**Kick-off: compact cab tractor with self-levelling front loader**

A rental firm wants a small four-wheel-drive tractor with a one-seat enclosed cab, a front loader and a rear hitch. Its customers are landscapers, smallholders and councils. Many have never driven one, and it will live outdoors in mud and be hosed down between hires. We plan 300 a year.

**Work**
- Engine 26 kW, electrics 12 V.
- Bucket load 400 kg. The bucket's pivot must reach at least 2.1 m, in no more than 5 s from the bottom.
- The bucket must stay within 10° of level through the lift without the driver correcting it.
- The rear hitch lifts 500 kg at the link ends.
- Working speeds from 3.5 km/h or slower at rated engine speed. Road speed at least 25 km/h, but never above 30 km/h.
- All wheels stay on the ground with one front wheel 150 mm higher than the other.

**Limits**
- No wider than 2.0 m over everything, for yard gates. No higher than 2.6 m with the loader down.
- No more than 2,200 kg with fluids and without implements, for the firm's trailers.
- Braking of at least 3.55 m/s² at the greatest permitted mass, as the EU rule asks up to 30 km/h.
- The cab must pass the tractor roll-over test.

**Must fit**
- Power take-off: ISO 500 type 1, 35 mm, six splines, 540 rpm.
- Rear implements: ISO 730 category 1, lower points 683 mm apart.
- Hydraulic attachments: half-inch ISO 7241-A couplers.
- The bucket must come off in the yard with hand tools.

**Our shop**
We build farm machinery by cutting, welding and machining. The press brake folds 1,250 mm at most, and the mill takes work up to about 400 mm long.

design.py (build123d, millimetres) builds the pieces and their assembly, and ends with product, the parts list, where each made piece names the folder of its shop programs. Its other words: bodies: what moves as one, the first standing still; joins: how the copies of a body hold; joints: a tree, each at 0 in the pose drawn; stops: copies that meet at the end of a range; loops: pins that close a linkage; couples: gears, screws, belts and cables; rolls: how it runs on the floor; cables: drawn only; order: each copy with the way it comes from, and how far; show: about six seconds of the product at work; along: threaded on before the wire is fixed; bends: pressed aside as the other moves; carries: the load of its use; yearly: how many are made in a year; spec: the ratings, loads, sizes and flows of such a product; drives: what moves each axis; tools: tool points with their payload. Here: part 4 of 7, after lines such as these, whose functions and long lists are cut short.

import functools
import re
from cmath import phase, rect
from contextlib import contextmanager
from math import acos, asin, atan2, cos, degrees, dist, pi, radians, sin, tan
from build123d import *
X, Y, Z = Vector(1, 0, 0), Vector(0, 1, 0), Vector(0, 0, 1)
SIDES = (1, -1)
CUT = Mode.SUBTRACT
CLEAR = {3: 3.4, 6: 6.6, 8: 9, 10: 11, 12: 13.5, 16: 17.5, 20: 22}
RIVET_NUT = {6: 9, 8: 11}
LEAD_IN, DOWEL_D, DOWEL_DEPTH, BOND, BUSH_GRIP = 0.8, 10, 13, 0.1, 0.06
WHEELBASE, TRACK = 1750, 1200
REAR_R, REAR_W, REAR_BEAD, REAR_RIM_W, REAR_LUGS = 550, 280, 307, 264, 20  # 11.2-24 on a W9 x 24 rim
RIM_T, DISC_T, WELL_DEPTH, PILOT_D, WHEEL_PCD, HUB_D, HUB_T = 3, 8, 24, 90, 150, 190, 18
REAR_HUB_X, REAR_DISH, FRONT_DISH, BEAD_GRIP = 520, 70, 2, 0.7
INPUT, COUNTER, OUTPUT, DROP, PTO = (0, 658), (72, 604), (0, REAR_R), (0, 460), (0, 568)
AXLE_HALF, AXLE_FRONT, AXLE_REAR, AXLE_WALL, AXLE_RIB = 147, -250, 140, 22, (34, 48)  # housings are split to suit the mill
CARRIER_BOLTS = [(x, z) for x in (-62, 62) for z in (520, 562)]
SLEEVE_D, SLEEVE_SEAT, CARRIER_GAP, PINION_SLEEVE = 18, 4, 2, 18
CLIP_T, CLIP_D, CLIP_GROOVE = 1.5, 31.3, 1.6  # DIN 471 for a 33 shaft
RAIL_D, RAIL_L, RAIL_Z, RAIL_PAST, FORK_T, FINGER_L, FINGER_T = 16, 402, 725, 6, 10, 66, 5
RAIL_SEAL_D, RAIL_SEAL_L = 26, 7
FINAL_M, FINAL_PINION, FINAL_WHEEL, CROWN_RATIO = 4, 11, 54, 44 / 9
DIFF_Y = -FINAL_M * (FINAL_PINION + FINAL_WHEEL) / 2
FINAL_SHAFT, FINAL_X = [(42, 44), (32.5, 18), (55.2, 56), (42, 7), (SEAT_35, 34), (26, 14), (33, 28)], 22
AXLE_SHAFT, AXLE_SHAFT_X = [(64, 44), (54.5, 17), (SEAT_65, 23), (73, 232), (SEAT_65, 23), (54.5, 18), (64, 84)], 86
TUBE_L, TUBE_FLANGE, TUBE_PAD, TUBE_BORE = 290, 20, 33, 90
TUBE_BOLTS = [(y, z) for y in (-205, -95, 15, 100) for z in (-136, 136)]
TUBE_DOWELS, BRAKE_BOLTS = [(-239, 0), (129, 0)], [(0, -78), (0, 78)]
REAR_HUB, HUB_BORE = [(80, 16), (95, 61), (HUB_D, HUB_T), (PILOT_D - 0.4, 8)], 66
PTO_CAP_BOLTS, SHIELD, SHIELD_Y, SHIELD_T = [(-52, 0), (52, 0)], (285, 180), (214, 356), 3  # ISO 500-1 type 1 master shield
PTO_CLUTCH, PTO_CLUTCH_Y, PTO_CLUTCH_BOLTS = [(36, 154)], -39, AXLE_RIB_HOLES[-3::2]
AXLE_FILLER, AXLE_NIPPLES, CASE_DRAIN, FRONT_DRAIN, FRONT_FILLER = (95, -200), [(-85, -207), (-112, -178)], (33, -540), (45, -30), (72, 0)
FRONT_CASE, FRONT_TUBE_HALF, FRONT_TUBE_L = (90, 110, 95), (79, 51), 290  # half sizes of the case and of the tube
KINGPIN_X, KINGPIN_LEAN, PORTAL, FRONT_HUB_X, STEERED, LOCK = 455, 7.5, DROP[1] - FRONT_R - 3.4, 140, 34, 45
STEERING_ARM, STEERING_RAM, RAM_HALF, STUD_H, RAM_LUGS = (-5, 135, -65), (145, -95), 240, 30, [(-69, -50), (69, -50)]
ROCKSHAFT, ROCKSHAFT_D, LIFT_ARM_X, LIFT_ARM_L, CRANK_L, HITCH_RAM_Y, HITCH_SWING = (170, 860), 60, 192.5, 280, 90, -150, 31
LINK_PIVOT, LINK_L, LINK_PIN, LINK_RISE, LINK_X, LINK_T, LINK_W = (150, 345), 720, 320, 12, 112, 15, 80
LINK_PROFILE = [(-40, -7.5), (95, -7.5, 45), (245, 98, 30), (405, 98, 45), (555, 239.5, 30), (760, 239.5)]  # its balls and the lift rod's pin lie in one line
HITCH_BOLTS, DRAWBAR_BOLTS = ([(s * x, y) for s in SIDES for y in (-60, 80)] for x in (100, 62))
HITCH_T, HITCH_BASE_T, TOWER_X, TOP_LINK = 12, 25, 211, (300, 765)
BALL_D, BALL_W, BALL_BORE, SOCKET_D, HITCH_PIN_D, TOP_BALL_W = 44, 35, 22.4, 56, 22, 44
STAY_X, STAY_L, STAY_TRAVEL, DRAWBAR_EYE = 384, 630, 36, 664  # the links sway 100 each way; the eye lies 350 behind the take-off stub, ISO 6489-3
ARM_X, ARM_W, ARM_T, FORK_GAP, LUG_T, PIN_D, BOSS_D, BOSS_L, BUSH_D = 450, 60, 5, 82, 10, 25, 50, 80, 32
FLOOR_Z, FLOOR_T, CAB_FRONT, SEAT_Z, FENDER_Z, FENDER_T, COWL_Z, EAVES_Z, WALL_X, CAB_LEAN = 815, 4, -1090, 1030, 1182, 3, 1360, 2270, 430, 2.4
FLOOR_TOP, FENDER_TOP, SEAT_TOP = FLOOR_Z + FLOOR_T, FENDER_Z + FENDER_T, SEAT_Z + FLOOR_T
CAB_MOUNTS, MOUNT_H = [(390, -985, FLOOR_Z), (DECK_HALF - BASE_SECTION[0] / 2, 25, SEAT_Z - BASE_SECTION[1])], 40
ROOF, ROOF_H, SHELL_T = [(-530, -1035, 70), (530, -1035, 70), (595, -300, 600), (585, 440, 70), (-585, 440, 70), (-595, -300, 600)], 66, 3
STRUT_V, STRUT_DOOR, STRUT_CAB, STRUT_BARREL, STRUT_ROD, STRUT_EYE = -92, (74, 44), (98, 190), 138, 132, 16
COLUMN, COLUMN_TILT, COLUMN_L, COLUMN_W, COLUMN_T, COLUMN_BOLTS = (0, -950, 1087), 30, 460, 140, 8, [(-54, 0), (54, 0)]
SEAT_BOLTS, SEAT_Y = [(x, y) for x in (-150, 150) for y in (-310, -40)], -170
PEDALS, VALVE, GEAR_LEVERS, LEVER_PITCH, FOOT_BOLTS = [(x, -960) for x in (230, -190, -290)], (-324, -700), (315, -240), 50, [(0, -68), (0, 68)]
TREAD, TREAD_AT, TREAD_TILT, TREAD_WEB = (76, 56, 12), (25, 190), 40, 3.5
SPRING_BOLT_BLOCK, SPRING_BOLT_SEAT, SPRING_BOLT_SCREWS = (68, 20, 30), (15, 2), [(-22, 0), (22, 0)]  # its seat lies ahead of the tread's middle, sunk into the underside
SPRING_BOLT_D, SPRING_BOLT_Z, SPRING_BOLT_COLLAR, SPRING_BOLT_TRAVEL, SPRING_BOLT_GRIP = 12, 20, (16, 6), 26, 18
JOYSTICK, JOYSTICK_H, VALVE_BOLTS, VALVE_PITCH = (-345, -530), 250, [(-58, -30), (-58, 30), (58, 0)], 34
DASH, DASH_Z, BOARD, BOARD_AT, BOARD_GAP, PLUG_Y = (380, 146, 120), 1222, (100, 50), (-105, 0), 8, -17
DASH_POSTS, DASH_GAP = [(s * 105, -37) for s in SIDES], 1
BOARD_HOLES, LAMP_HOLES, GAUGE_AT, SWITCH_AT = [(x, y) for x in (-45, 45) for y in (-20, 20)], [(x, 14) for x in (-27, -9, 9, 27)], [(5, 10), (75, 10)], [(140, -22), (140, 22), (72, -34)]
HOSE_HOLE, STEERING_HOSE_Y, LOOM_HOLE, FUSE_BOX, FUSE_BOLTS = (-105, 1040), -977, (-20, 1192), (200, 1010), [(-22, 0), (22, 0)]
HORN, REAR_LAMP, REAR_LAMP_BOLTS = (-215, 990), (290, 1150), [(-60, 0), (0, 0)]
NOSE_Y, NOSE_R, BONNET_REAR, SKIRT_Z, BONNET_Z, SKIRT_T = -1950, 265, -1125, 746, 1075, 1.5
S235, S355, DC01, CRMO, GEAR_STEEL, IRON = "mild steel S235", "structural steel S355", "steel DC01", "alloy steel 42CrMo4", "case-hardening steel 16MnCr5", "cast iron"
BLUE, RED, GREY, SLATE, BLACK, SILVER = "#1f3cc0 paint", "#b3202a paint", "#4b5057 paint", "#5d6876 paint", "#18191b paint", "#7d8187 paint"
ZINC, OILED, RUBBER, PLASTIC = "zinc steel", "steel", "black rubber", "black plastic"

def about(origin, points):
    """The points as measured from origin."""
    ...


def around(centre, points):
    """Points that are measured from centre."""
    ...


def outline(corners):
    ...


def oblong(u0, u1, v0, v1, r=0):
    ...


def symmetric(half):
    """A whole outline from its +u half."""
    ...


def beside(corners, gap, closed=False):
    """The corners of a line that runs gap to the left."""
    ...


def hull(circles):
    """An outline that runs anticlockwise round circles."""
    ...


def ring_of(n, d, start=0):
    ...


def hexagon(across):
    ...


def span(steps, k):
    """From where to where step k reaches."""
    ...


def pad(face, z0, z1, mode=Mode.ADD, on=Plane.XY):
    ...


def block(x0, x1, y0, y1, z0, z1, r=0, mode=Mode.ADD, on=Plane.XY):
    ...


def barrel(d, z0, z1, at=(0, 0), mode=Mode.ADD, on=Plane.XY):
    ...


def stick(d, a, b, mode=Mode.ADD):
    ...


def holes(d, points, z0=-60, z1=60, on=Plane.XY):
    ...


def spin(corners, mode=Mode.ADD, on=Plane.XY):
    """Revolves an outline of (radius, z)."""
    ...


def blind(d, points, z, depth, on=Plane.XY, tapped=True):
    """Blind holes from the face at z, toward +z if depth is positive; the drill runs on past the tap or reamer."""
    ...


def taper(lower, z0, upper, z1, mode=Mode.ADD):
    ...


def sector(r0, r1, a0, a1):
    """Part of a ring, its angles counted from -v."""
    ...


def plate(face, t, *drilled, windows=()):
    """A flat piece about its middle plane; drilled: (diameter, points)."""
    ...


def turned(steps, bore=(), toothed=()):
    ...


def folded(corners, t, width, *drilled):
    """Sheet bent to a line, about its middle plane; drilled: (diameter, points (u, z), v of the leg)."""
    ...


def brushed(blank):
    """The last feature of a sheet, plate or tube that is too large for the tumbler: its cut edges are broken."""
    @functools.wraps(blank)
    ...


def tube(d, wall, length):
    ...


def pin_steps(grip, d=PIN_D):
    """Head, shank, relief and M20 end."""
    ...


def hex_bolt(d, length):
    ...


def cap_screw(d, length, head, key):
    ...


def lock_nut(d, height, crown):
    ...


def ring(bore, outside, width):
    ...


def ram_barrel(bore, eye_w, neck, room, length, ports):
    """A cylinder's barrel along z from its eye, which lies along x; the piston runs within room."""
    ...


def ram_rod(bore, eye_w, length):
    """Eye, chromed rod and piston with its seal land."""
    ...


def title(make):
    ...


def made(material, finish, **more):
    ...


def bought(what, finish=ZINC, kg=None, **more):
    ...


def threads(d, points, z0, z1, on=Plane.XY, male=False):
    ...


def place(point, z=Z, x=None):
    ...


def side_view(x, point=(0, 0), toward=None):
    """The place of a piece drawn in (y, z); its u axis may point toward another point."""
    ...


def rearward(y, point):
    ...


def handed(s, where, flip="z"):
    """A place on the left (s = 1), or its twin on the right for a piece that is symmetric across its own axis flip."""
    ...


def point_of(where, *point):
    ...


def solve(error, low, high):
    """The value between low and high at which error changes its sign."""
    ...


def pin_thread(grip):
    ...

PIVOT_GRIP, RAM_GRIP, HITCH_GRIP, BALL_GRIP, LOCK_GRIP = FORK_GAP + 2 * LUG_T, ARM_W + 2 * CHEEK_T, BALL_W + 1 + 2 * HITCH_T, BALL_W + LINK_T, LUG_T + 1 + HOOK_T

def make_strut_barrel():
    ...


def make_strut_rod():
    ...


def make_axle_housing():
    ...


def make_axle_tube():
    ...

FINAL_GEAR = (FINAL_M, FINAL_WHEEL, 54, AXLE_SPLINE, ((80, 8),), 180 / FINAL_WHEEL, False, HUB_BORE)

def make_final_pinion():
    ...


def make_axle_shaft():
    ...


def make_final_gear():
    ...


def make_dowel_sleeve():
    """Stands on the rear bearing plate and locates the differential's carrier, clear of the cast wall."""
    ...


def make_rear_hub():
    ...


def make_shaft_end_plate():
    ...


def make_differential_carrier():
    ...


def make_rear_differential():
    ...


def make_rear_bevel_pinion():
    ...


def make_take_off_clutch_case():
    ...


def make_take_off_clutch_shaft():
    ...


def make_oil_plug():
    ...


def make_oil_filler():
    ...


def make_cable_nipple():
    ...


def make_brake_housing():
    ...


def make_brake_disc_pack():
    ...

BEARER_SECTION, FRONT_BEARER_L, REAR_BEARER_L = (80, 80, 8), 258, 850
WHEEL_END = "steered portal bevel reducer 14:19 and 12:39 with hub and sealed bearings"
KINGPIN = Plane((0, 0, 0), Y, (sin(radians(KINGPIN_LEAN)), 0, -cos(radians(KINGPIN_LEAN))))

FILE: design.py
@bought(WHEEL_END, OILED, 8, threads=threads(16, ring_of(6, WHEEL_PCD), FRONT_HUB_X, FRONT_HUB_X - HUB_T))
def make_front_hub():
    back, pilot = FRONT_HUB_X - HUB_T, PILOT_D / 2 - 0.2
    with BuildPart() as part:
        spin([(0, 53), (60, 53), (64.8, 39.6), (83.3, 47.9), (82, 72), (30, 72), (30, back), (HUB_D / 2, back), (HUB_D / 2, FRONT_HUB_X), (pilot, FRONT_HUB_X), (pilot, FRONT_HUB_X + 8), (0, FRONT_HUB_X + 8)])
        holes(16, ring_of(6, WHEEL_PCD), back, FRONT_HUB_X)
    return part.part


STEERING_UNIT = "double-rod hydraulic steering cylinder, bore 48, rod 28, 100 bar"
AXLE_CENTRE = Vector(0, -WHEELBASE, DROP[1])


def swivel(s, angle):
    """The frame of a swivel case that is steered to the left by angle."""
    return handed(s, Pos(AXLE_CENTRE + X * KINGPIN_X) * Location((0, 0, 0), -KINGPIN.z_dir, s * angle), "y")


def ram_ball(s, stroke):
    return AXLE_CENTRE + Vector(s * RAM_HALF + stroke, STEERING_RAM[0], STEERING_RAM[1] + STUD_H)


def arm_ball(s, angle):
    return point_of(swivel(s, angle), STEERING_ARM[0], s * STEERING_ARM[1], STEERING_ARM[2])


TIE_ROD_L = (arm_ball(1, 0) - ram_ball(1, 0)).length
STROKE, FULL_STROKE = (solve(lambda k: (arm_ball(1, angle) - ram_ball(1, k)).length - TIE_ROD_L, -150, 20) for angle in (STEERED, LOCK))
STEER_ANGLE = {1: STEERED, -1: solve(lambda a: (arm_ball(-1, a) - ram_ball(-1, STROKE)).length - TIE_ROD_L, 0, 60)}


@bought(STEERING_UNIT, BLACK, 2)
def make_steering_barrel():
    lugs, back = about((0, STEERING_RAM[1]), RAM_LUGS), STEERING_RAM[0] - FRONT_CASE[1]
    with BuildPart() as part:
        barrel(58, FULL_STROKE - 22, 22 - FULL_STROKE, on=Plane.YZ)
        for x, z in lugs:
            block(x - 13, x + 13, -10, z + 13, back - 12, back, 6, on=Plane.XZ)
        barrel(48, FULL_STROKE - 10, 10 - FULL_STROKE, mode=CUT, on=Plane.YZ)
        holes(28.1, [(0, 0)], -200, 200, Plane.YZ)
        holes(CLEAR[12], lugs, on=Plane.XZ)
    return part.part


@bought(STEERING_UNIT, "chrome", 2.6)
def make_steering_rod():
    with BuildPart() as part:
        barrel(28, 11 - RAM_HALF, RAM_HALF - 11, on=Plane.YZ)
        barrel(47.9, -10, 10, on=Plane.YZ)
        for s in SIDES:
            stud = Plane(Pos(s * RAM_HALF, 0, STUD_H) * Rot(0, -s * KINGPIN_LEAN, 0))
            barrel(46, -STUD_H - 10, 10 - STUD_H, on=stud)
            holes(16.1, [(0, 0)], on=stud)
    return part.part


TIE_ROD = "tie rod with two M16 ball joints"


@bought(TIE_ROD, BLACK, 0.7)
def make_tie_rod():
    with BuildPart() as part:
        barrel(18, 0, TIE_ROD_L, on=Plane.YZ)
        for x in (0, TIE_ROD_L):
            barrel(38, -6, 17, (x, 0))
            add(Pos(x, 0, 0) * Solid.make_sphere(13.05), mode=CUT)
    return part.part


@bought(TIE_ROD, ZINC, 0.15, threads=threads(16, [(0, 0)], -38, -62, male=True))
def make_ball_stud():
    with BuildPart() as part:
        Sphere(13)
        spin([(0, 0), (7, 0), (7, -16), (12, -16), (12, 10 - STUD_H), (8, 10 - STUD_H), (8, -62), (0, -62)])
    return part.part


# ---------------------------------------------------------------- hitch
TOWER_FOOT, DRAWBAR_TOP = REAR_R + AXLE_HALF + HITCH_BASE_T, REAR_R - AXLE_HALF
CRANK_PIN, ARM_PIN, RAM_FOOT = (ROCKSHAFT[0], ROCKSHAFT[1] - CRANK_L), (ROCKSHAFT[0] + LIFT_ARM_L, ROCKSHAFT[1]), (HITCH_RAM_Y, ROCKSHAFT[1] - CRANK_L)
ROD_PIN = (LINK_PIVOT[0] + LINK_PIN * cos(radians(LINK_RISE)), LINK_PIVOT[1] + LINK_PIN * sin(radians(LINK_RISE)))
ROCKSHAFT_L = 2 * TOWER_X - HITCH_T - 2
ROCKSHAFT_BORE = [(BUSH_D, BOSS_L), (30, ROCKSHAFT_L - 2 * BOSS_L), (BUSH_D, BOSS_L)]
ROCKSHAFT_PIN = [(20, 24), (16.4, 4), (PIN_D - 0.08, 2 * TOWER_X + HITCH_T - 1), (16.4, 4), (20, 24)]


@made(S355, BLACK)
@brushed
def make_tower_base():
    return plate(outline(symmetric([(60, -184, 10), (TOWER_X + 14, -95, 10), (TOWER_X + 14, 140, 10), (90, 180, 20), (90, 340, 20)])), HITCH_BASE_T, (CLEAR[16], HITCH_BOLTS))


@made(S355, BLACK)
def make_tower_cheek():
    front, top = CAB_MOUNTS[1][1] - 37, CAB_MOUNTS[1][2] - MOUNT_H - BEARER_SECTION[2]
    return plate(outline(about(ROCKSHAFT, [(-85, TOWER_FOOT), (130, TOWER_FOOT), (240, 885, 50), (60, top), (front, top), (front, top - BEARER_SECTION[1])])), HITCH_T, (PIN_D, [(0, 0)]))


def lug(height, d):
    return plate(outline([(-34, -height), (34, -height), (28, 28, 26), (-28, 28, 26)]), HITCH_T, (d, [(0, 0)]))


@made(S355, BLACK)
def make_ram_lug():
    return lug(RAM_FOOT[1] - TOWER_FOOT, PIN_D)


@made(S355, BLACK)
def make_top_link_lug():
    return lug(TOP_LINK[1] - TOWER_FOOT, 19.5)


@made(S355, BLACK)
@brushed
def make_drawbar():
    wing = STAY_X + HITCH_GRIP / 2 + 8  # for the stabilisers' lugs
    half = [(140, -90, 10), (170, 5, 40), (wing, 25, 10), (wing, 112, 10), (55, 112, 30), (40, DRAWBAR_EYE + 40, 38)]
    return plate(outline(symmetric(half)), HITCH_BASE_T, (CLEAR[16], DRAWBAR_BOLTS), (33, [(0, DRAWBAR_EYE)]))


@made(S355, BLACK)
@brushed
def make_drawbar_rib():
    return plate(outline([(-70, 0), (-70, -20, 8), (70, -65, 40), (200, -65, 40), (DRAWBAR_EYE - 90, -12, 8), (DRAWBAR_EYE - 90, 0)]), LINK_T)


TAKE_OFF_SHIELD = [(s * (SHIELD[0] / 2 + SHIELD_T), *corner) for s, *corner in ((1, -SHIELD[1]), (1, 0, 7), (-1, 0, 7), (-1, -SHIELD[1]))]


@made(S235, BLACK)
def make_take_off_shield():
    return folded(TAKE_OFF_SHIELD, SHIELD_T, SHIELD_Y[1] - SHIELD_Y[0])


@made(S355, BLACK)
def make_link_lug():
    top = DRAWBAR_TOP - HITCH_BASE_T - LINK_PIVOT[1]
    return plate(outline([(-120, top), (-20, -30, 28), (30, -30, 28), (30, top, 30)]), HITCH_T, (HITCH_PIN_D, [(0, 0)]))


@made(S355, BLACK)
def make_rockshaft():
    return turned([(ROCKSHAFT_D, ROCKSHAFT_L)], ROCKSHAFT_BORE)


@made(CRMO, ZINC, threads=[t for k in (0, 4) for t in threads(20, [(0, 0)], *span(ROCKSHAFT_PIN, k), male=True)])
def make_rockshaft_pin():
    return turned(ROCKSHAFT_PIN)


@made(S355, BLACK)
@brushed
def make_lift_arm():
    return plate(hull([(0, 0, 50), (LIFT_ARM_L, 0, 28)]), LINK_T, (ROCKSHAFT_D + 0.4, [(0, 0)]), (HITCH_PIN_D, [(LIFT_ARM_L, 0)]))


@made(S355, BLACK)
def make_ram_crank():
    return plate(hull([(0, 0, 47), (CRANK_L, 0, 27)]), HITCH_T, (ROCKSHAFT_D + 0.4, [(0, 0)]), (PIN_D, [(CRANK_L, 0)]))


@made(S355, BLACK)
@brushed
def make_lower_link():
    jog, end, eye = LINK_PROFILE[2][1], LINK_PROFILE[-1][1], SOCKET_D + 0.4
    with BuildPart() as part:
        add(folded(LINK_PROFILE, LINK_T, LINK_W, (eye, [(0, 0)], 0), (HITCH_PIN_D, [(LINK_PIN, 0)], jog), (HITCH_PIN_D, [(STAY_L, 0)], end), (eye, [(LINK_L, 0)], end)))
        block(LINK_PROFILE[0][0], LINK_PROFILE[-1][0], -LINK_W / 2, LINK_W / 2, -300, 20, 38, Mode.INTERSECT, Plane.XZ)
    return part.part


@made(CRMO, ZINC, threads=pin_thread(HITCH_GRIP))
def make_hitch_pin():
    return turned(pin_steps(HITCH_GRIP, HITCH_PIN_D))


@made(CRMO, ZINC, threads=pin_thread(BALL_GRIP))
def make_link_pin():
    return turned(pin_steps(BALL_GRIP, HITCH_PIN_D))


def swivel_ball(width=BALL_W, bore=BALL_BORE):
    with BuildPart() as part:
        Sphere(BALL_D / 2)
        barrel(BALL_D + 2, -BALL_W / 2, BALL_W / 2, mode=Mode.INTERSECT)
        barrel(26, -width / 2, width / 2)
        holes(bore, [(0, 0)])
    return part.part


def ball_eye(u=0):
    barrel(SOCKET_D, -10, 10, (u, 0))
    add(Pos(u, 0) * Solid.make_sphere(BALL_D / 2 + 0.1), mode=CUT)


BALL_END, LIFT_ROD = "weld-in ball end, category 1", "adjustable lift rod with ball end and fork, category 1"
STABILISER, TOP_LINK_UNIT = "telescopic stabiliser with ball ends and locking pin, category 1", "top link with ball ends, category 1"
TOP_LINK_L = 500

@bought(BALL_END, BLACK, 0.17, material=S355)
def make_link_socket():
    with BuildPart() as part:
        ball_eye()
    return part.part


@bought(BALL_END, kg=0.22)
def make_link_ball():
    return swivel_ball()


@bought(LIFT_ROD, kg=2.4)
def make_hitch_lift_rod():
    length = dist(ARM_PIN, ROD_PIN)
    with BuildPart() as part:
        barrel(22, 0, length - 90, on=Plane.YZ)
        barrel(32, 110, length - 140, on=Plane.YZ)
        block(length - 100, length + 22, -22, 22, -BALL_GRIP / 2, BALL_GRIP / 2, 15)
        block(length - 80, length + 22, -22, 22, -LINK_T / 2 - 0.5, LINK_T / 2 + 0.5, mode=CUT)
        holes(HITCH_PIN_D + 0.1, [(length, 0)])
        ball_eye()
    return part.part


@bought(LIFT_ROD, kg=0.22)
def make_lift_rod_ball():
    return swivel_ball()


@bought(STABILISER, kg=1.6)
def make_stabiliser_tube():
    collar = STAY_L - 300
    with BuildPart() as part:
        barrel(22, 0, 70, on=Plane.YZ)
        barrel(34, 70, 440, on=Plane.YZ)
        barrel(12, -26, 26, (415, 0), on=Plane.XZ)  # the locking pin; its row of holes is left undrawn
        barrel(26, collar - STAY_TRAVEL, collar + 12 + STAY_TRAVEL, mode=CUT, on=Plane.YZ)
        barrel(22.1, collar, 440, mode=CUT, on=Plane.YZ)
        ball_eye()
    return part.part


@bought(STABILISER, kg=0.9)
def make_stabiliser_bar():
    with BuildPart() as part:
        barrel(22, -300, 0, on=Plane.YZ)
        barrel(25.9, -300, -288, on=Plane.YZ)
        ball_eye()
    return part.part


@bought(STABILISER, kg=0.22)
def make_stabiliser_ball():
    return swivel_ball()


@bought(TOP_LINK_UNIT, kg=2.4)
def make_top_link():
    with BuildPart() as part:
        barrel(22, 0, TOP_LINK_L, on=Plane.YZ)
        barrel(32, 110, TOP_LINK_L - 110, on=Plane.YZ)
        for u in (0, TOP_LINK_L):
            ball_eye(u)
    return part.part


@bought(TOP_LINK_UNIT, kg=0.25)
def make_top_link_ball():
    return swivel_ball(TOP_BALL_W - 0.4, 19.3)


@bought("top link pin 19 x 68 with M16 end, category 1", kg=0.2, threads=threads(16, [(0, 0)], -67, -90, male=True))
def make_top_link_pin():
    with BuildPart() as part:
        pad(hexagon(27), 0, 10)
        barrel(19, -67, 0)
        barrel(16, -90, 0)
    return part.part


HITCH_RAM, HITCH_PORT = "hydraulic cylinder, bore 63, rod 30, stroke 95, 160 bar", 70


@bought(HITCH_RAM, BLACK, 4)
def make_hitch_barrel():
    return ram_barrel(63, 46, 45, (73, 208), 222, [(HITCH_PORT, -Y)])


@bought(HITCH_RAM, "chrome", 2.2)
def make_hitch_rod():
    return ram_rod(63, 46, 200)


# ---------------------------------------------------------------- driver's place
@bought("suspension seat on slides, with safety switch and lap belt", "#26282b plastic", 17, threads=threads(8, about((0, SEAT_Y), SEAT_BOLTS), 0, 18))
def make_seat():
    with BuildPart() as part:
        block(-170, 170, -158, 150, 0, 18, 15)
        block(-120, 120, -150, 110, 18, 110, 20)
        block(-235, 235, 110, 200, -170, 250, 35, on=Plane.XZ)
        block(-225, 225, 0, 400, -45, 45, 90, on=Plane((0, 150, 180), X, (0, -1, 0.17)))
        block(-205, 205, 25, 72, 200, 203)  # the belt, its reel and its buckle
        block(175, 225, 15, 82, 185, 245, 10)
        block(-222, -195, 25, 72, 185, 235, 6)
        holes(8, about((0, SEAT_Y), SEAT_BOLTS), 0, 18)
    return part.part


COLUMN_PLACE = place(COLUMN, (0, sin(radians(COLUMN_TILT)), cos(radians(COLUMN_TILT))), X)
COLUMN_BEND, COLUMN_END = (point_of(COLUMN_PLACE, 0, y, -COLUMN_T) for y in (-100, 65))
COLUMN_BRACKET = about(COLUMN[1:], [(COLUMN_BEND.Y, FLOOR_TOP), (COLUMN_BEND.Y, COLUMN_BEND.Z, 10), (COLUMN_END.Y, COLUMN_END.Z)])


@made(S235, BLACK)
@brushed
def make_column_bracket():
    top = Plane(side_view(0, COLUMN[1:]).inverse() * COLUMN_PLACE)
    with BuildPart() as part:
        add(folded(COLUMN_BRACKET, COLUMN_T, COLUMN_W))
        holes(84, [(0, 0)], -10, 2, top)
        holes(8, COLUMN_BOLTS, -10, 2, top)
    return part.part


@made(S235, BLACK)
@brushed
def make_column_gusset():
    edge = [(CAB_FRONT, FLOOR_TOP), (COLUMN_END.Y, FLOOR_TOP), (COLUMN_END.Y, COLUMN_END.Z + 5), (COLUMN_BEND.Y, COLUMN_BEND.Z + 5), (CAB_FRONT, COLUMN_BEND.Z + 5)]
    return plate(outline(about(COLUMN[1:], edge)), FLOOR_T, (60, about(COLUMN[1:], [(STEERING_HOSE_Y, HOSE_HOLE[1])])))


ORBITROL = "hydrostatic steering unit 63 cm3 with column and 380 mm wheel"


@bought(ORBITROL, BLACK, 7)
def make_steering_column():
    with BuildPart() as part:
        barrel(82, -100, 0)
        block(-68, 68, -46, 46, 0, 8, 14)
        spin([(0, 8), (30, 8), (24, 60), (24, COLUMN_L - 0.2), (0, COLUMN_L - 0.2)])
        barrel(20.1, 20, COLUMN_L, mode=CUT)
        holes(CLEAR[8], COLUMN_BOLTS)
    return part.part


@bought(ORBITROL, PLASTIC, 2)
def make_steering_wheel():
    with BuildPart() as part:
        barrel(20, 21, COLUMN_L)
        spin([(0, COLUMN_L), (36, COLUMN_L), (46, COLUMN_L + 42, 10), (0, COLUMN_L + 42)])
        spin(oblong(162, 190, COLUMN_L + 34, COLUMN_L + 64, 13))
        for x, y in ring_of(3, 352, 90):
            stick(18, (x / 8, y / 8, COLUMN_L + 14), (x, y, COLUMN_L + 48))
    return part.part


LEVER_PIVOT, LEVER_THROW, CABLE_ARM, SHEATH_Y = 45, 15, 76, -86


def lever_slots(count):
    return [LEVER_PITCH * (k - (count - 1) / 2) for k in range(count)]


def control_base(width, slots=(0,), cabled=False):
    """A bolt-down body with a slot and a pivot pin for each lever, and a post for its cable's sheath."""
    with BuildPart() as part:
        block(-20, 20, -80, 80, 0, 6, 8)
        block(-52, 52, 0, 70, -width / 2, width / 2, 5, on=Plane.YZ)
        for x in slots:
            block(x - 6.1, x + 6.1, -40, 40, 22, 70, mode=CUT)
            barrel(10, x - 10, x + 10, (0, LEVER_PIVOT), on=Plane.YZ)
        if cabled:
            block(-width / 2, width / 2, SHEATH_Y, -78, 0, LEVER_PIVOT + CABLE_ARM + 12)
            holes(13, [(x, LEVER_PIVOT + CABLE_ARM) for x in slots], 70, 90, Plane.XZ)
        holes(CLEAR[8], FOOT_BOLTS)
    return part.part


def control_lever(tip, knob):
    with BuildPart() as part:
        barrel(36, -6, 6, (0, LEVER_PIVOT), on=Plane.YZ)
        stick(11, (0, 0, LEVER_PIVOT), (0, *tip))
        add(Pos(0, *tip) * knob)
        holes(10.1, [(0, LEVER_PIVOT)], on=Plane.YZ)
    return part.part


PEDAL, SHIFTER, LOADER_STICK = "floor pedal with master cylinder, changeover switch and return spring", "three-lever push-pull cable shifter with detents and interlock", "two-axis cable joystick on a pedestal, with float detent and transport lock"
CONSOLE = "sectional cable lever console with locking levers"


@bought(PEDAL, BLACK, 1)
def make_pedal_base():
    return control_base(50)


UNDER_TREAD = Pos(0, *TREAD_AT) * Rot(180 - TREAD_TILT, 0, 0) * Pos(0, SPRING_BOLT_SEAT[0], TREAD[2] / 2 - SPRING_BOLT_SEAT[1])


def spring_bolt_outline(play=0):
    return outline(oblong(*(s * (size + play) / 2 for size in SPRING_BOLT_BLOCK[:2] for s in (-1, 1)), 3))


@bought(PEDAL, PLASTIC, 0.5)
def make_pedal():
    seat = Plane(UNDER_TREAD)
    with BuildPart() as part:
        add(control_lever(TREAD_AT, Rot(-TREAD_TILT, 0, 0) * Pos(Vector(TREAD) / -2) * Solid.make_box(*TREAD)))
        pad(spring_bolt_outline(0.4), 0, SPRING_BOLT_SEAT[1], CUT, seat)
        holes(CLEAR[6], SPRING_BOLT_SCREWS, -TREAD[2], 0, seat)
        holes(11, SPRING_BOLT_SCREWS, -TREAD[2], -TREAD_WEB, seat)
    return part.part


SPRING_BOLT = "spring bolt 12 mm with knob and rest position"


def spring_bolt_block(play):
    """The body of the bolt that latches the two brake pedals together, or of its keeper."""
    with BuildPart() as part:
        pad(spring_bolt_outline(), 0, SPRING_BOLT_BLOCK[2])
        chamfer(part.edges().group_by(Axis.Z)[0], 0.5)
        holes(SPRING_BOLT_D + play, [(0, SPRING_BOLT_Z)], on=Plane.YZ)
        holes(6, SPRING_BOLT_SCREWS, 0, 10)
    return part.part


@bought(SPRING_BOLT, kg=0.23, threads=threads(6, SPRING_BOLT_SCREWS, 0, 10))
def make_pedal_latch_case():
    d, length = SPRING_BOLT_COLLAR
    with BuildPart() as part:
        add(spring_bolt_block(0.1))
        holes(d + 0.2, [(0, SPRING_BOLT_Z)], -(SPRING_BOLT_TRAVEL + length) / 2, (SPRING_BOLT_TRAVEL + length) / 2, Plane.YZ)
    return part.part


@bought(SPRING_BOLT, kg=0.17)
def make_pedal_latch_bolt():
    """Along z, shot home by its spring; pulled back and given a quarter turn, it rests open."""
    (d, length), r, half = SPRING_BOLT_COLLAR, SPRING_BOLT_D / 2, SPRING_BOLT_BLOCK[0] / 2
    tip, collar, knob = dist(*PEDALS[1:]) - half + SPRING_BOLT_GRIP, (SPRING_BOLT_TRAVEL + length) / 2, -half - 8
    with BuildPart() as part:
        spin([(0, knob - 18), (11, knob - 18, 4), (11, knob, 2), (r, knob), (r, tip - 3), (r - 2, tip), (0, tip)])
        barrel(d, collar - length, collar)
    return part.part


@bought("keeper block for a 12 mm bolt", kg=0.25, threads=threads(6, SPRING_BOLT_SCREWS, 0, 10))
def make_pedal_latch_keeper():
    return spring_bolt_block(0.5)


@bought(SHIFTER, BLACK, 2.1)
def make_shifter_base():
    return control_base(140, lever_slots(3), True)


@bought(SHIFTER, PLASTIC, 0.3)
def make_shift_lever():
    return control_lever((0, 280), Solid.make_cone(14, 19, 32))


@bought(CONSOLE, BLACK, 1.3)
def make_twin_console():
    return control_base(90, lever_slots(2))


@bought(CONSOLE, BLACK, 1.9)
def make_triple_console():
    return control_base(140, lever_slots(3))


@bought(CONSOLE, PLASTIC, 0.2)
def make_console_lever():
    return control_lever((0, 220), Pos(-14, -10, 0) * Solid.make_box(28, 20, 40))


@bought("cable-worked four-spool loader and hitch valve, 30 l/min, relief 160 bar, with port reliefs", BLACK, 7, threads=threads(8, VALVE_BOLTS, 0, -18))
def make_loader_valve():
    with BuildPart() as part:  # it hangs under the floor, so that no hose of the working circuit enters the cab
        block(-72, 72, -50, 50, -80, 0, 6)
        for k in range(4):
            barrel(26, -90, -50, (VALVE_PITCH * (k - 1.5), -50), on=Plane.XZ)
        holes(8, VALVE_BOLTS, -19, 0)
    return part.part


@bought(LOADER_STICK, BLACK, 2)
def make_joystick_pedestal():
    with BuildPart() as part:
        block(-30, 30, -80, 80, 0, 6, 8)
        block(-30, 30, -40, 40, 6, JOYSTICK_H, 10)
        block(-36, 36, -46, 46, JOYSTICK_H, JOYSTICK_H + 62, 10)
        block(-24, 24, -32.1, 32.1, JOYSTICK_H + 18, JOYSTICK_H + 62, mode=CUT)
        holes(10.1, [(0, JOYSTICK_H + LEVER_PIVOT)], -42.1, 42.1, Plane.XZ)
        holes(CLEAR[8], FOOT_BOLTS)
    return part.part


@bought(LOADER_STICK, ZINC, 0.2)
def make_joystick_gimbal():
    with BuildPart() as part:
        block(-14, 14, -32, 32, -10, 10)
        barrel(10, -42, 42, on=Plane.XZ)
        block(-6.1, 6.1, -23, 23, -10, 10, mode=CUT)
        barrel(10, -10, 10, on=Plane.YZ)
    return part.part


@bought(LOADER_STICK, PLASTIC, 0.4)
def make_loader_lever():
    return control_lever((0, 180), Solid.make_cylinder(17, 95))


def dash_form(inset=0, below=0):
    (w, h, depth), lean = DASH, tan(radians(8))
    with BuildPart() as part:
        foot = oblong(-w / 2, w / 2, -h / 2, h / 2, 36)
        taper(outline(beside(foot, inset - below * lean, True)), -below, outline(beside(foot, inset + (depth - inset) * lean, True)), depth - inset)
        fillet(part.edges().group_by(Axis.Z)[-1], 10 - inset)
    return part.part


@made("ABS", PLASTIC)
def make_dash():
    with BuildPart() as part:
        add(dash_form())
        add(dash_form(SHELL_T, 1), mode=CUT)
        for d, points in ((50, GAUGE_AT), (20, SWITCH_AT), (CLEAR[6], DASH_POSTS), (CLEAR[3], around(BOARD_AT, BOARD_HOLES)), (7, around(BOARD_AT, LAMP_HOLES))):
            holes(d, points, DASH[2] - 5, DASH[2])
        holes(20, [(SWITCH_AT[1][1], 40)], -200, 200, Plane.YZ)
    return part.part


PANEL, DASH_POST = place((0, CAB_FRONT + DASH_GAP, DASH_Z), Y, -X), [(12, DASH_GAP + DASH[2] - SHELL_T)]


@made(S235, BLACK)
def make_dash_post():
    with BuildPart() as part:
        add(turned(DASH_POST))
        blind(6, [(0, 0)], DASH_POST[0][1], -12)
    return part.part


@bought("fuse and relay box 12 V: eight blade fuses, main, starter and glow relays", PLASTIC, 0.4, threads=threads(6, FUSE_BOLTS, 0, 12))
def make_fuse_box():
    with BuildPart() as part:
        block(-52, 52, -40, 40, 0, 28, 5)
        block(-54, 54, -42, 42, 28, 40, 7)
        holes(6, FUSE_BOLTS, 0, 13)
    return part.part


@bought("disc horn 12 V 48 W", BLACK, 0.2, threads=threads(6, FUSE_BOLTS, 0, 12))
def make_horn():
    with BuildPart() as part:
        spin([(0, 0), (30, 0), (30, 15), (40, 15), (40, 24, 3), (12, 28), (0, 28)])
        holes(6, FUSE_BOLTS, 0, 13)
    return part.part


TAIL_LAMP = "rear lamp 12 V with reflector: tail 5 W, stop 21 W, indicator 21 W"


@bought(TAIL_LAMP, "#b01818 plastic", 0.2, threads=threads(6, REAR_LAMP_BOLTS, 0, 10))
def make_rear_lamp():
    with BuildPart() as part:
        block(-75, 25, -28, 28, 0, 42, 6)
        holes(6, REAR_LAMP_BOLTS, 0, 11)
    return part.part


@bought(TAIL_LAMP, "#e8650c plastic", 0.08)
def make_rear_indicator_lens():
    with BuildPart() as part:
        block(25, 80, -28, 28, 0, 42, 6)
    return part.part


@bought("panel gauge 12 V with clamp ring: engine speed, or fuel and temperature", "chrome", 0.12)
def make_gauge():
    with BuildPart() as part:
        spin([(0, -50), (25, -50), (25, 0), (29, 0), (29, 6, 3), (24, 6), (24, 3), (0, 3)])
    return part.part


@bought("key switch 12 V 30 A (off, run, glow, start) with clamp ring", "chrome", 0.08)
def make_key_switch():
    with BuildPart() as part:
        spin([(0, -45), (10, -45), (10, 0), (14, 0), (14, 5, 2), (0, 5)])
        block(-11, 11, -1.5, 1.5, 5, 28)
    return part.part


@bought("rotary light and wiper switch 12 V with clamp ring", PLASTIC, 0.06)
def make_light_switch():
    with BuildPart() as part:
        spin([(0, -45), (10, -45), (10, 0), (15, 0), (13, 20, 3), (0, 20)])
    return part.part


@bought("indicator switch 12 V with flasher, hazard position, horn button and clamp ring", PLASTIC, 0.08)
def make_indicator_switch():
    with BuildPart() as part:
        spin([(0, -45), (10, -45), (10, 0), (14, 0), (13, 12, 3), (0, 12)])
        block(-4, 4, -26, 10, 12, 22, 3)
    return part.part


@made("FR4", "green")
def make_instrument_board():
    with BuildPart() as part:
        block(-BOARD[0] / 2, BOARD[0] / 2, -BOARD[1] / 2, BOARD[1] / 2, 0, 1.6)
        holes(3.2, BOARD_HOLES)
    return part.part


@bought("nylon spacer 3.2 x 6 x 8", "white plastic", material="PA6")
def make_board_spacer():
    return ring(3.2, 6, BOARD_GAP)


# ---------------------------------------------------------------- standard parts
BEARINGS = {"6202": (15, 35, 11), "6205": (25, 52, 15), "6206": (30, 62, 16), "6207": (35, 72, 17), "NUP207": (35, 72, 17), "32006": (30, 55, 17, 13), "32009": (45, 75, 20, 15.5), "32013": (65, 100, 23, 17.5)}


def bearing_ring(size, outer):
    bore, outside, width = BEARINGS[size]
    between = bore + 0.32 * (outside - bore)
    race = [(between / 2, 0), (between / 2, 0.3 * width), (between / 2 + 4, 0.3 * width), (between / 2 + 4, 0.7 * width), (between / 2, 0.7 * width), (between / 2, width)]
    with BuildPart() as part:
        spin([*beside(race, -0.03), (outside / 2, width), (outside / 2, 0)] if outer else [*race, (bore / 2, width), (bore / 2, 0)])
    return part.part


def taper_ring(size, outer):
    """The cup, its back at z = 0, or the cone with its rollers; the shims that set their play are left undrawn."""
    bore, outside, width, cup = BEARINGS[size]
    race = lambda z: (bore + 0.45 * (outside - bore)) / 2 + z * tan(radians(15))
    with BuildPart() as part:
        if outer:
            spin([(race(0) + 0.03, 0), (outside / 2, 0), (outside / 2, cup), (race(cup) + 0.03, cup)])
        else:
            spin([(bore / 2, 0), (race(0), 0), (race(cup), cup), (race(0), width), (bore / 2, width)])
    return part.part


@bought("ball bearing 6202-2RS", "steel")
def make_bearing_6202_inner():
    return bearing_ring("6202", False)


@bought("ball bearing 6202-2RS", "steel")
def make_bearing_6202_outer():
    return bearing_ring("6202", True)


@bought("ball bearing 6205 C3", "steel")
def make_bearing_6205_inner():
    return bearing_ring("6205", False)


@bought("ball bearing 6205 C3", "steel")
def make_bearing_6205_outer():
    return bearing_ring("6205", True)


@bought("ball bearing 6206 C3", "steel")
def make_bearing_6206_inner():
    return bearing_ring("6206", False)


@bought("ball bearing 6206 C3", "steel")
def make_bearing_6206_outer():
    return bearing_ring("6206", True)


@bought("ball bearing 6207 C3", "steel")
def make_bearing_6207_inner():
    return bearing_ring("6207", False)


@bought("ball bearing 6207 C3", "steel")
def make_bearing_6207_outer():
    return bearing_ring("6207", True)


@bought("cylindrical roller bearing NUP207 C3", "steel")
def make_bearing_nup207_inner():
    return bearing_ring("NUP207", False)


@bought("cylindrical roller bearing NUP207 C3", "steel")
def make_bearing_nup207_outer():
    return bearing_ring("NUP207", True)


@bought("taper roller bearing 32006 X", "steel")
def make_bearing_32006_inner():
    return taper_ring("32006", False)


@bought("taper roller bearing 32006 X", "steel")
def make_bearing_32006_outer():
    return taper_ring("32006", True)


@bought("taper roller bearing 32009 X", "steel")
def make_bearing_32009_inner():
    return taper_ring("32009", False)


@bought("taper roller bearing 32009 X", "steel")
def make_bearing_32009_outer():
    return taper_ring("32009", True)


@bought("taper roller bearing 32013 X", "steel")
def make_bearing_32013_inner():
    return taper_ring("32013", False)


@bought("taper roller bearing 32013 X", "steel")
def make_bearing_32013_outer():
    return taper_ring("32013", True)


RINGS = {"6202": (make_bearing_6202_inner, make_bearing_6202_outer), "6205": (make_bearing_6205_inner, make_bearing_6205_outer), "6206": (make_bearing_6206_inner, make_bearing_6206_outer),
         "6207": (make_bearing_6207_inner, make_bearing_6207_outer), "NUP207": (make_bearing_nup207_inner, make_bearing_nup207_outer), "32006": (make_bearing_32006_inner, make_bearing_32006_outer),
         "32009": (make_bearing_32009_inner, make_bearing_32009_outer), "32013": (make_bearing_32013_inner, make_bearing_32013_outer)}


@bought("self-locking bearing nut M30 x 1.5", OILED, 0.04, threads=threads(30, [(0, 0)], 0, 7))
def make_bearing_nut():
    with BuildPart() as part:
        spin([(15, 0), (19, 0), (22.5, 2), (22.5, 7), (15, 7)])
        for k in range(4):
            block(20.5, 24, -2.5, 2.5, 0, 7, mode=CUT, on=Plane(Rot(0, 0, 90 * k)))
    return part.part


@bought("lip seal 28 x 55 x 8, DIN 3760", RUBBER, material="rubber NBR")
def make_lip_seal_28x55():
    return ring(28, 55, 8)


@bought("lip seal 30 x 47 x 7, DIN 3760", RUBBER, material="rubber NBR")
def make_lip_seal_30x47():
    return ring(30, 47, 7)


@bought("lip seal 35 x 55 x 8, DIN 3760", RUBBER, material="rubber NBR")
def make_lip_seal_35x55():
    return ring(35, 55, 8)


@bought("lip seal 80 x 100 x 10, DIN 3760", RUBBER, material="rubber NBR")
def make_lip_seal_80x100():
    return ring(80, 100, 10)


@bought("rod seal with wiper 16 x 26 x 7", RUBBER, material="rubber NBR")
def make_rail_seal():
    return ring(RAIL_D - 0.06, RAIL_SEAL_D, RAIL_SEAL_L)


@bought("sealing cap 55 x 8", RUBBER, material="rubber NBR")
def make_sealing_cap():
    return tube(55, 0, 8)


@bought("circlip DIN 471 for a 33 shaft", OILED, material="spring steel", flexible=True)
def make_circlip():
    with BuildPart() as part:
        pad(sector(CLIP_D / 2, 19, 12, 348), 0.02, CLIP_T - 0.02)
    return part.part


@bought("ISO2338 10x24", "steel")
def make_dowel():
    return tube(DOWEL_D, 0, 24)


@bought("diamond locating pin 10 x 24", "steel", 0.013)
def make_diamond_dowel():
    with BuildPart() as part:
        barrel(DOWEL_D, 0, 12)
        barrel(DOWEL_D - 0.06, 12, 24)
        for s in SIDES:
            pad(outline([(s * 1.2, -5.2), (s * 4, 0), (s * 1.2, 5.2), (s * 6, 5.2), (s * 6, -5.2)]), 12, 24, CUT)
    return part.part


def grommet(hole, sheet=2):
    """About the sheet's middle plane."""
    r, t, lip = hole / 2, sheet / 2, min(1, hole / 32)
    with BuildPart() as part:
        spin([(r - 2, -t - 2), (r + lip, -t - 2, 0.5), (r + lip, -t), (r, -t), (r, t), (r + 2, t), (r + 2, t + 2, 1), (r - 2, t + 2)])
    return part.part


@bought("cable grommet for a 60 mm hole", RUBBER, 0.007, material="rubber EPDM")
def make_floor_grommet():
    return grommet(60, FLOOR_T)


@bought("cable grommet for a 56 mm hole", RUBBER, 0.006, material="rubber EPDM")
def make_intake_grommet():
    return grommet(56, SKIRT_T)


@bought("cable grommet for a 44 mm hole", RUBBER, 0.006, material="rubber EPDM")
def make_bulkhead_grommet():
    return grommet(44)


@bought("cable grommet for a 30 mm hole", RUBBER, 0.004, material="rubber EPDM")
def make_riser_grommet():
    return grommet(30)


@bought("cable grommet for a 16 mm hole", RUBBER, 0.002, material="rubber EPDM")
def make_roof_grommet():
    return grommet(16)


@bought("ISO4017 M6x12")
def make_bolt_m6x12():
    return hex_bolt(6, 12)


@bought("ISO4017 M6x20")
def make_bolt_m6x20():
    return hex_bolt(6, 20)


@bought("ISO4017 M8x16")
def make_bolt_m8x16():
    return hex_bolt(8, 16)


@bought("ISO4017 M8x20")
def make_bolt_m8x20():
    return hex_bolt(8, 20)


@bought("ISO4017 M8x45")
def make_bolt_m8x45():
    return hex_bolt(8, 45)


@bought("ISO4017 M8x70")
def make_bolt_m8x70():
    return hex_bolt(8, 70)


@bought("ISO4017 M12x40")
def make_bolt_m12x40():
    return hex_bolt(12, 40)


@bought("ISO4017 M12x100")
def make_bolt_m12x100():
    return hex_bolt(12, 100)


@bought("ISO4017 M16x25")
def make_bolt_m16x25():
    return hex_bolt(16, 25)


@bought("ISO4017 M16x40")
def make_bolt_m16x40():
    return hex_bolt(16, 40)


@bought("ISO4017 M16x45")
def make_bolt_m16x45():
    return hex_bolt(16, 45)


@bought("ISO4017 M16x50")
def make_bolt_m16x50():
    return hex_bolt(16, 50)


@bought("ISO4762 M3x16")
def make_screw_m3x16():
    return cap_screw(3, 16, 5.5, 2.5)


@bought("ISO4762 M6x12")
def make_screw_m6x12():
    return cap_screw(6, 12, 10, 5)


@bought("ISO4762 M10x40")
def make_screw_m10x40():
    return cap_screw(10, 40, 16, 8)


@bought("ISO4762 M12x30")
def make_screw_m12x30():
    return cap_screw(12, 30, 18, 10)


@bought("ISO4762 M12x60")
def make_screw_m12x60():
    return cap_screw(12, 60, 18, 10)


@bought("ISO4762 M12x130")
def make_screw_m12x130():
    return cap_screw(12, 130, 18, 10)


def shoulder_screw(d, length, head, key):
    with BuildPart() as part:
        add(cap_screw(d, length + 7, head, key))
        barrel(d + 2, -length, 0)
    return part.part


@bought("shoulder screw 8 x 8, M6, thread lock", threads=threads(6, [(0, 0)], -8, -15, male=True))
def make_hinge_screw():
    return shoulder_screw(6, 8, 13, 4)


@bought("shoulder screw 10 x 16, M8, class 12.9, thread lock", threads=threads(8, [(0, 0)], -STRUT_EYE, -STRUT_EYE - 7, male=True))
def make_strut_screw():
    return shoulder_screw(8, STRUT_EYE, 16, 5)


@bought("ISO4032 M3")
def make_nut_m3():
    with BuildPart() as part:
        pad(hexagon(5.5), 0, 2.4)
        barrel(3, 0, 2.4, mode=CUT)
    return part.part


def rivet_nut(d, length):
    with BuildPart() as part:  # its knurl, its low head and the bulge that setting raises are left off
        barrel(RIVET_NUT[d], -length, 0)
        barrel(d, -length, 0, mode=CUT)
        barrel(d + 0.6, -6, 0, mode=CUT)
    return part.part


@bought("knurled steel rivet nut M6, low head", kg=0.003, threads=threads(6, [(0, 0)], -6, -15))
def make_rivet_nut_m6():
    return rivet_nut(6, 15)


@bought("knurled steel rivet nut M8, low head", kg=0.005, threads=threads(8, [(0, 0)], -6, -17))
def make_rivet_nut_m8():
    return rivet_nut(8, 17)


@bought("ISO7040 M12")
def make_lock_nut_m12():
    return lock_nut(12, 10.8, 14.4)


@bought("ISO7040 M16")
def make_lock_nut_m16():
    return lock_nut(16, 14.8, 19.6)


@bought("ISO7040 M20")
def make_lock_nut_m20():
    return lock_nut(20, 18, 24)


# ---------------------------------------------------------------- places, joins and order of assembly
# Screws go in with thread lock, and oil-tight flanges and through threads with liquid gasket; neither is drawn
# Glue is an elastic polyurethane adhesive, laid as a bead that seals as well; it is drawn as a film or not at all
PLACES, BODIES, JOINS, BENDS, ORDER = {}, {"chassis": []}, [], [], [[]]
JOINTS, LOOPS, COUPLES, STOPS, DRIVES, LEVER_PLACES = [], [], [], [], [], {}


def step(names, way, travel):
    ORDER[-1].append({"put": names, **({"path": way} if isinstance(way, list) else {"from": Vector(way).normalized(), "travel": travel})})


def copy(make, where, body="chassis"):
    PLACES.setdefault(title(make), []).append(where)
    BODIES.setdefault(body, []).append(f"{title(make)}-{len(PLACES[title(make)])}")
    return BODIES[body][-1]


def join(name, how, others):
    JOINS.extend([name, other, how] for other in ([others] if isinstance(others, str) else others))


def put(make, where, way=None, travel=100, body="chassis", **joined):
    """Adds one copy, which comes from way, or else along its own z axis."""
    name = copy(make, where, body)
    step([name], Plane(where).z_dir if way is None else way, travel)
    for how, others in joined.items():
        join(name, how, others)
    return name


def unit(way, travel, *parts):
    """Adds the parts of one bought unit together; each is (piece, place, body)."""
    names = [copy(*part) for part in parts]
    step(names, way, travel)
    return names


def screws(make, seat, points, z=0, body="chassis", travel=60, way=None):
    return unit(way or Plane(seat).z_dir, travel, *((make, seat * Pos(*p, z), body) for p in points))


def rivet_nuts(seat, points, into, body="chassis", make=make_rivet_nut_m8):
    for name in screws(make, seat, points, 0, body, 20):
        join(name, "crimp", into)


def dowels(seat, points, into, body="chassis"):
    """A round pin locates, and a diamond pin clocks."""
    clock = degrees(phase(complex(*points[1]) - complex(*points[0])))
    for name in unit(Plane(seat).z_dir, 60, *((make, seat * Pos(*p, -12) * Rot(0, 0, clock), body) for make, p in zip((make_dowel, make_diamond_dowel), points))):
        join(name, "press", into)


@contextmanager
def group(name, way, travel=0):
    ORDER.append([])
    yield
    steps = ORDER.pop()
    ORDER[-1].append({"group": name, "steps": steps})
    step(["@" + name], way, travel)


def joint(name, kind, on, at, axis, limits=None, **more):
    JOINTS.append({"name": name, "type": kind, "on": on, "moves": name, "at": Vector(at), "axis": Vector(axis).normalized(), **({"range": limits} if limits else {}), **more})


def loop(first, second, at, axis=X, **more):
    LOOPS.append({"between": [first, second], "at": Vector(at), "axis": axis, **more})


def couple(follows, drive, ratio, *between, **more):
    COUPLES.append({"follows": follows, "drive": drive, "ratio": ratio, "between": list(between), **more})


def bearing(size, where, way, housing, turning, fixed="chassis"):
    """Gives the inner ring; the outer one is pressed into housing, or with None slides into its seat."""
    inner, outer = unit(way, 80, (RINGS[size][0], where, turning), (RINGS[size][1], where, fixed))
    if housing:
        join(outer, "press", housing)
    return inner


def pin(make, grip, x, point, toward, body):
    """A pivot pin through a fork that is centred on x, and its lock nut."""
    where = place((x - toward * (grip / 2 + 8), *point), X * toward, Y)
    put(make, where, -X * toward, grip + 32, body)
    put(make_lock_nut_m20, where * Pos(0, 0, grip + 8), None, 32, body)
    return where


def ram(makes, x, a, b, bodies, way, across=X, travel=150):
    """A cylinder from the barrel's eye at a to the rod's eye at b."""
    along = Vector(x, *b) - Vector(x, *a)
    return unit(way, travel, (makes[0], place((x, *a), along, across), bodies[0]), (makes[1], place((x, *b), -along, across), bodies[1]))


def strut(name, foot, head, axis, moving, way=None):
    """A gas strut from the chassis to a lid; its screws come from axis."""
    names = unit(way or axis, 25, (make_strut_barrel, place(foot, head - foot, axis), name + " strut"), (make_strut_rod, place(head, foot - head, axis), name + " strut rod"))
    for end, body in ((head, moving), (foot, "chassis")):
        put(make_strut_screw, place(end + axis * (STRUT_EYE / 2), axis), way, 30, body)
    joint(name + " strut", "hinge", "chassis", foot, axis)
    joint(name + " strut rod", "slide", name + " strut", head, head - foot)
    loop(name + " strut rod", moving, head, axis)
    return names


SIDE_NAME = {1: "left", -1: "right"}

def build_rear_axle():
    housing = put(make_axle_housing, Pos(0, 0, REAR_R))
    _, crown, _ = unit([Y * (PINION_SLEEVE + 2), X * 300], 0, (make_differential_carrier, Pos(0, DIFF_Y, REAR_R)), (make_rear_differential, side_view(0, (DIFF_Y, REAR_R)), "differential"),
                       (make_rear_bevel_pinion, rearward(AXLE_FRONT + AXLE_WALL, OUTPUT), "output shaft"))
    for sleeve in screws(make_dowel_sleeve, rearward(AXLE_FRONT, (0, 0)), [(x, -z) for x, z in CARRIER_BOLTS], way=-Y):
        join(sleeve, "press", housing)
    joint("differential", "hinge", "chassis", (0, DIFF_Y, REAR_R), X)
    unit([-Z * 12, -X * 300], 0, (make_take_off_clutch_case, Pos(0, 0, INPUT[1])), (make_take_off_clutch_shaft, rearward(PTO_CLUTCH_Y, INPUT), "engine shaft"))
    screws(make_bolt_m6x20, side_view(AXLE_RIB[1], (0, REAR_R)), PTO_CLUTCH_BOLTS, travel=150)
    screws(make_cable_nipple, Pos(0, 0, REAR_R), AXLE_NIPPLES, AXLE_HALF)
    screws(make_oil_filler, Pos(0, 0, REAR_R), [AXLE_FILLER], AXLE_HALF, travel=170)
    put(make_oil_plug, place((*AXLE_FILLER, REAR_R - AXLE_HALF), -Z))
    for s in SIDES:
        wheel, out = SIDE_NAME[s] + " rear wheel", X * s
        at = lambda x, y=0: handed(s, side_view(x, (y, REAR_R)), "y")
        pinion = put(make_final_pinion, at(FINAL_X, DIFF_Y), out, 200, "differential")
        dowels(at(AXLE_HALF), TUBE_DOWELS, housing)
        with group(SIDE_NAME[s] + " axle tube", out, 200):
            casing = put(make_axle_tube, at(AXLE_HALF))
            join(bearing("NUP207", at(AXLE_HALF, DIFF_Y), -out, casing, "differential"), "press", pinion)
            put(make_lip_seal_35x55, at(AXLE_HALF + TUBE_PAD - 8, DIFF_Y), travel=300, press=casing)
            inner = bearing("32013", at(AXLE_HALF + 23) * Rot(180, 0, 0), -out, casing, wheel)
            axle = put(make_axle_shaft, at(AXLE_SHAFT_X), out, 400, wheel, press=inner)
            join(bearing("32013", at(AXLE_HALF + TUBE_L - 35), [out * 160], casing, wheel), "press", axle)
            put(make_lip_seal_80x100, at(AXLE_HALF + TUBE_L - 10), travel=130, press=casing)
            final = put(make_final_gear, at(AXLE_SHAFT_X - 1) * Rot(0, 0, -FINAL_GEAR[5]), -out, 100, wheel)
            put(make_rear_hub, at(REAR_HUB_X - span(REAR_HUB, 2)[1]), out, 130, wheel)
            for end in (at(AXLE_SHAFT_X - 5) * Rot(180, 0, 0), at(REAR_HUB_X + 12)):
                put(make_shaft_end_plate, end, body=wheel)
                screws(make_bolt_m16x25, end, [(0, 0)], 4, wheel)
        screws(make_bolt_m12x40, at(AXLE_HALF), TUBE_BOLTS, TUBE_FLANGE)
        brake = at(AXLE_HALF + TUBE_PAD, DIFF_Y)
        unit(out, 80, (make_brake_housing, brake), (make_brake_disc_pack, brake * Pos(0, 0, 26), "differential"))
        screws(make_screw_m12x30, brake, BRAKE_BOLTS, 12)
        joint(wheel, "hinge", "chassis", (s * 300, 0, REAR_R), X)
        if s > 0:
            couple("differential", wheel, -FINAL_WHEEL / FINAL_PINION, pinion, final)
        else:
            couple(wheel, "differential", -FINAL_PINION / FINAL_WHEEL, final, pinion)
    couple("output shaft", "differential", -CROWN_RATIO, "Rear bevel pinion-1", crown, unit=True)
    return housing
